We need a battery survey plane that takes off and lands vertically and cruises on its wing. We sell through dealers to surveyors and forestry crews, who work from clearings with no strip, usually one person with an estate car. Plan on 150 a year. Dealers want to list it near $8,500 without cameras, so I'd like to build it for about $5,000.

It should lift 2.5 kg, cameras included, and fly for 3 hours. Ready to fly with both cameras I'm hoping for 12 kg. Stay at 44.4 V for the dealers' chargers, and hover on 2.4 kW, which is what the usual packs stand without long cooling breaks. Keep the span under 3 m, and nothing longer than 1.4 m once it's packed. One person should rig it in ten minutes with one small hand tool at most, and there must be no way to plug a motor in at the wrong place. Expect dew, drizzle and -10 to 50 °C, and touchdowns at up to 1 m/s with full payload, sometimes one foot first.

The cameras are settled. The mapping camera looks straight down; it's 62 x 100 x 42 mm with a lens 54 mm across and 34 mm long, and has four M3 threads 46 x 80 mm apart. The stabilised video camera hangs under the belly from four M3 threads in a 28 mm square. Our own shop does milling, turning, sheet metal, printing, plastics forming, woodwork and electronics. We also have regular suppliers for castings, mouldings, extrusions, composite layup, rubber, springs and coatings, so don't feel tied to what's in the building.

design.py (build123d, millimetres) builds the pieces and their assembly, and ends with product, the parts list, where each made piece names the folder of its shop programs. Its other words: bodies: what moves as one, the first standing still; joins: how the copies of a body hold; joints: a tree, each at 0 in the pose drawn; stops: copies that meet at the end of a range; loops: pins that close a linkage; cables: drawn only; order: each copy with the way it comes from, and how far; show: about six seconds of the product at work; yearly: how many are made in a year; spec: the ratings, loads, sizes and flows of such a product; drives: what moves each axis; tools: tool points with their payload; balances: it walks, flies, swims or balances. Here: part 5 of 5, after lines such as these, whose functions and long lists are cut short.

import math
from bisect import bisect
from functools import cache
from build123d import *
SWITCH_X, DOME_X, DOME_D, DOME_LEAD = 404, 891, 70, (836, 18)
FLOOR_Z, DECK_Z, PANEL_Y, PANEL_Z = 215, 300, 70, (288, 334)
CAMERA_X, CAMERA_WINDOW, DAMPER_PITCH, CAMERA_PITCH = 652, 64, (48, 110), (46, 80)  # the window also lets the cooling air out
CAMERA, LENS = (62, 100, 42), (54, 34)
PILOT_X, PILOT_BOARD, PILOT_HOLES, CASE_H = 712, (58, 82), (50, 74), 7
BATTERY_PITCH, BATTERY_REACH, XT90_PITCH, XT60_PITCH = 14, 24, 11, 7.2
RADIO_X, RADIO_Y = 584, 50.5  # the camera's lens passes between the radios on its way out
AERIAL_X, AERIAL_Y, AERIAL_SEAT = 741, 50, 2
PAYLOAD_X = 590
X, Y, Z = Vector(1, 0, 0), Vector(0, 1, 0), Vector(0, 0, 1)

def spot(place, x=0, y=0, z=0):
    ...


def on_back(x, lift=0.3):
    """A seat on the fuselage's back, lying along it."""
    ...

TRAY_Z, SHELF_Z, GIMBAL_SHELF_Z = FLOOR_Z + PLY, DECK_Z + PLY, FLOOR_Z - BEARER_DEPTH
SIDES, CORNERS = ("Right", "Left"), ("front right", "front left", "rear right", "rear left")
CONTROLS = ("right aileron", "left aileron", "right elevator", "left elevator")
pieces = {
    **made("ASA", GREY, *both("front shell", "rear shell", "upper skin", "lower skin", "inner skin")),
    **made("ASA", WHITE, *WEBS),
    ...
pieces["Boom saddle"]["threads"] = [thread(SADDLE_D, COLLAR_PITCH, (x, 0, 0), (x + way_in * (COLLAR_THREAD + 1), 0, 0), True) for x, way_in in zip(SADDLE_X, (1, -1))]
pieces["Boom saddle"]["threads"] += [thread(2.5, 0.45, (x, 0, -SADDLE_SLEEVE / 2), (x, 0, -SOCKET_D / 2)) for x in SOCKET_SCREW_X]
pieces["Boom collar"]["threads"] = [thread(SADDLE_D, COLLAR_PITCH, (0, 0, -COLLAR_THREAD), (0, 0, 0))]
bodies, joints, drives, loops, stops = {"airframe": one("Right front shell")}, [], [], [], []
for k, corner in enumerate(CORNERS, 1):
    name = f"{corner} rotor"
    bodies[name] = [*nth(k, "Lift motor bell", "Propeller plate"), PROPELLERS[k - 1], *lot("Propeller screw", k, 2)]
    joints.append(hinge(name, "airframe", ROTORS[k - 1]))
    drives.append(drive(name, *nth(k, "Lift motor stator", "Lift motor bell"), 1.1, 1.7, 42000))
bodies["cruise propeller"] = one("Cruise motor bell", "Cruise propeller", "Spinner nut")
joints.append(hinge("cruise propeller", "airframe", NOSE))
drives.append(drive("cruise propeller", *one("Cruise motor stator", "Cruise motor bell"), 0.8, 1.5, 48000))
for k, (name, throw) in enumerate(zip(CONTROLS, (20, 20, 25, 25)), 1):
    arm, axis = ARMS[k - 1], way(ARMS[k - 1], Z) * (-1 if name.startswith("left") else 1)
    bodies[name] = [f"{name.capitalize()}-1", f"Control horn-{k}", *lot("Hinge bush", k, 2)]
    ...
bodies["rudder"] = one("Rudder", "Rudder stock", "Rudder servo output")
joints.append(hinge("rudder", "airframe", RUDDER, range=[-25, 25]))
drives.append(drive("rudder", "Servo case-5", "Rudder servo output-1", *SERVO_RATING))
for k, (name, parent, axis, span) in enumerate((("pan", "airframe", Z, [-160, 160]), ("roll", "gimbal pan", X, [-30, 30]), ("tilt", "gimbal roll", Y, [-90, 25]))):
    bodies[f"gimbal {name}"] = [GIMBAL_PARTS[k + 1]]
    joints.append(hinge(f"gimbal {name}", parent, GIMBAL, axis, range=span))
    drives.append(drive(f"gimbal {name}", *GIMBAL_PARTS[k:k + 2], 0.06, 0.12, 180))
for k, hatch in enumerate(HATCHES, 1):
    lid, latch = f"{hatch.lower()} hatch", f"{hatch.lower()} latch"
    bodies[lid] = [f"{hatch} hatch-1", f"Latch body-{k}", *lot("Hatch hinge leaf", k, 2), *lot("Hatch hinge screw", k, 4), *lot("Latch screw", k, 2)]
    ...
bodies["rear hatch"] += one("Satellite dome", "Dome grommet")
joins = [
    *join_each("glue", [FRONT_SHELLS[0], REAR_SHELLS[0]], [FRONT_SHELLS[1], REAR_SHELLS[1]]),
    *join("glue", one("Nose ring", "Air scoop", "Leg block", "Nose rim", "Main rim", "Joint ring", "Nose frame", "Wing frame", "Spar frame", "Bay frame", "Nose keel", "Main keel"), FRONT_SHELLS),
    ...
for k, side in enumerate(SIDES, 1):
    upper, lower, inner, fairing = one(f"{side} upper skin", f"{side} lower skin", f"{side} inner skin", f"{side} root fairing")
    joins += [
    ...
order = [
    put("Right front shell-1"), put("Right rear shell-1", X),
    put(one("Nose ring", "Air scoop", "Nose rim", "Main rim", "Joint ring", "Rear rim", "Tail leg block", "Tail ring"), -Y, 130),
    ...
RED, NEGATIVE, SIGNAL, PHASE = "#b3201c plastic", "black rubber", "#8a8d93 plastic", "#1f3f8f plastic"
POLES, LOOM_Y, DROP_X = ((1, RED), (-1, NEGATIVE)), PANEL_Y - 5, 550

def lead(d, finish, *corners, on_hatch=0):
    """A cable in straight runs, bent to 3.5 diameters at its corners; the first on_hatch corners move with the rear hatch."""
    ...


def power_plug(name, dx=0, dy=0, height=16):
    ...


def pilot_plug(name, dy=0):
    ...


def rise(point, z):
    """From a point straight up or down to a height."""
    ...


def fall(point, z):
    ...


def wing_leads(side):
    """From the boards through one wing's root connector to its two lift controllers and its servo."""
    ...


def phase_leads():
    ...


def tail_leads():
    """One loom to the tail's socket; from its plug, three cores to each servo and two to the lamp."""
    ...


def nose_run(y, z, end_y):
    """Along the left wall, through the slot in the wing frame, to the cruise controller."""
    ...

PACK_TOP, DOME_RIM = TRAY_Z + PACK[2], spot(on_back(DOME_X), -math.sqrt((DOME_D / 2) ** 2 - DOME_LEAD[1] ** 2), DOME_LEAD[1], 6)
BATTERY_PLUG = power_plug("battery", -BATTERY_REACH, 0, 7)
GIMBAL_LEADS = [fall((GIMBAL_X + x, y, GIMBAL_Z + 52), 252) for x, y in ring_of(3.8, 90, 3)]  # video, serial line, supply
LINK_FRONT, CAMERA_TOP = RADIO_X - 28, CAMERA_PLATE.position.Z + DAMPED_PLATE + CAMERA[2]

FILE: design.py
cables = [
    *(lead(7, finish, *rise((x, BATTERY_PITCH / 2 * pole, PACK_TOP), BATTERY_PLUG.Z + 3), BATTERY_PLUG + Y * (BATTERY_PITCH / 2 * pole)) for (pole, finish), x in zip(POLES, (345, 385))),
    lead(7, RED, *rise((335, 35, PACK_TOP), 320), *fall((390, 35, PACK_TOP), 320)),  # series link
    lead(4, RED, *rise(power_plug("cruise", XT60_PITCH / 2), 346), (460, -66, 343), *nose_run(-80, 279, -4)),
    lead(4, NEGATIVE, *rise(power_plug("cruise", -XT60_PITCH / 2), 341), (452, -60, 341), *nose_run(-80, 284, -12)),
    lead(2, SIGNAL, *rise(pilot_plug("cruise"), 334), (650, -LOOM_Y, 336), (470, -LOOM_Y, 338), (458, -78, 338), *nose_run(-80, 273, 4)),
    *phase_leads(), *wing_leads(1), *wing_leads(-1), *tail_leads(),
    lead(4, SIGNAL, *rise(power_plug("autopilot", height=4.2), 340), (540, LOOM_Y, 340), (635, LOOM_Y, 344), *fall(pilot_plug("power"), 340)),
    lead(3.5, RED, *rise(power_plug("servos", height=10), 335), (535, LOOM_Y, 335), (640, LOOM_Y, 335), *fall(pilot_plug("servos"), 337)),
    *(lead(1.4, finish, *rise(spot(on_back(SWITCH_X), 0, dy, -15), 337), (440, 12 + dy, 337), (530, LOOM_Y + dy, 356), (645, LOOM_Y + dy, 350), *fall(pilot_plug("switch", dy), 345))
      for dy, finish in ((-1.5, RED), (0, SIGNAL), (1.5, NEGATIVE))),
    *(lead(3, RED, *rise(power_plug("payload", 0, dy, 10), 336), *run) for dy, run in (
        (0, [(DROP_X, -24, 336), (DROP_X, -20, 275), *GIMBAL_LEADS[2]]),
        (3, [(DROP_X, -18, 336), (DROP_X, -10, 290), *fall((LINK_FRONT - 16, RADIO_Y - 8, TRAY_Z + 9), 260), (LINK_FRONT, RADIO_Y - 8, TRAY_Z + 9)]),
        (-3, [*rise((DROP_X, -LOOM_Y + 2, 336), 262), (CAMERA_X - 12, -LOOM_Y, 262), (CAMERA_X - 12, -CAMERA[1] / 2, 262)]))),
    lead(3, NEGATIVE, *GIMBAL_LEADS[0][::-1], *fall((LINK_FRONT - 22, RADIO_Y + 6, TRAY_Z + 9), 252), (LINK_FRONT, RADIO_Y + 6, TRAY_Z + 9)),  # video
    lead(3, SIGNAL, *rise(pilot_plug("payload", 2), 337), (735.5, -LOOM_Y, 337), *rise((666, -LOOM_Y, 331), 276), (542, -LOOM_Y, 276), *GIMBAL_LEADS[1]),
    lead(2.4, SIGNAL, *rise(pilot_plug("payload", -2), 334), (735.5, -60, 334), *rise((660, -60, 330), 290), *fall((660, -35, CAMERA_TOP), 290)),  # shutter and exposure contact
    lead(2.4, SIGNAL, *rise(pilot_plug("telemetry"), 333), (705, -LOOM_Y, 326), *rise((672, -LOOM_Y, 326), TRAY_Z + 6), (RADIO_X + 25, -LOOM_Y + 1, TRAY_Z + 6)),
    lead(2, SIGNAL, *rise(pilot_plug("receiver"), 333), *fall((PILOT_X + 10, 57, SHELF_Z + 9), 333)),
    *(lead(2.6, NEGATIVE, (x, side * 44, TRAY_Z + 5), (698, side * 44, TRAY_Z + 5), (720, side * AERIAL_Y, 245), *fall((AERIAL_X, side * AERIAL_Y, FLOOR_Z + 10), 245))
      for side, x in ((-1, RADIO_X + 25), (1, RADIO_X + 28))),
    lead(3, NEGATIVE, DOME_RIM, DOME_RIM + Vector(-7, 0, 5), *fall((*DOME_LEAD, 335), 378), (928, 18, 335), (915, 10, 295), (870, 14, 275), (790, 18, 332), *fall(pilot_plug("satellite"), 338), on_hatch=5)]


def rotors(turns):
    return {f"{corner} rotor": hand * 360 * turns for corner, hand in zip(CORNERS, (1, -1, -1, 1))}


def controls(roll, pitch, yaw):
    return {**{f"{name} servo": angle for name, angle in zip(CONTROLS, (-roll, roll, pitch, pitch))}, "rudder": yaw}


product = {
    "name": "Electric VTOL survey aircraft",
    "yearly": 150,
    "pieces": pieces,
    "bodies": bodies,
    "joins": joins,
    "joints": joints,
    "loops": loops,
    "stops": stops,
    "drives": drives,
    # The rated payload includes the camera and the gimbal, and hangs on their tray
    "tools": [{"on": "Payload tray-1", "at": [PAYLOAD_X, 0, TRAY_Z], "payload_kg": 2.5}],
    "balances": True,
    "cables": cables,
    "order": order,
    "show": [
        {"move": controls(20, 25, 25), "seconds": 0.6},  # control check
        {"move": controls(-20, -25, -25), "seconds": 0.8},
        {"move": {**controls(0, 0, 0), **rotors(3)}, "seconds": 1.2, "steady": True},  # lift-off
        {"move": {**rotors(7), "cruise propeller": 1440, "gimbal tilt": -60}, "seconds": 1.4, "steady": True},  # transition
        {"move": {"cruise propeller": 2880, **controls(12, -8, 10), "gimbal pan": 90, "gimbal roll": 20, "gimbal tilt": -85}, "seconds": 1.2, "steady": True},  # survey turn
        {"move": {"cruise propeller": 3960, **controls(0, 0, 0), "gimbal pan": 0, "gimbal roll": 0, "gimbal tilt": 0}, "seconds": 1, "steady": True}],
    # Formed and printed plastics make this one 13.7 kg, so drives, plugs, booms and legs are sized to take off at 15.4 kg, with the full payload
    # A rotor then hovers at 0.94 N m and lifts 1.8 times its share at its peak.
    # At 15.4 kg the 0.8 m2 wing stalls at 16.4 m/s (CL 1.15), so it cruises at 21 m/s (CL 0.7, 1.28 x stall, 1.19 x in a 30 degree turn), and the lift rotors run below 19 m/s.
    # With 3 minutes of hover and 15% in reserve the packs last 1.6 h (11.2 A); at 13.7 kg, 1.9 h at 20 m/s (9.6 A)
    "spec": {"size": [None, 2650, 619], "grams": 12000, "volts": 44.4, "watts": 2400, "run_hours": 3},
}
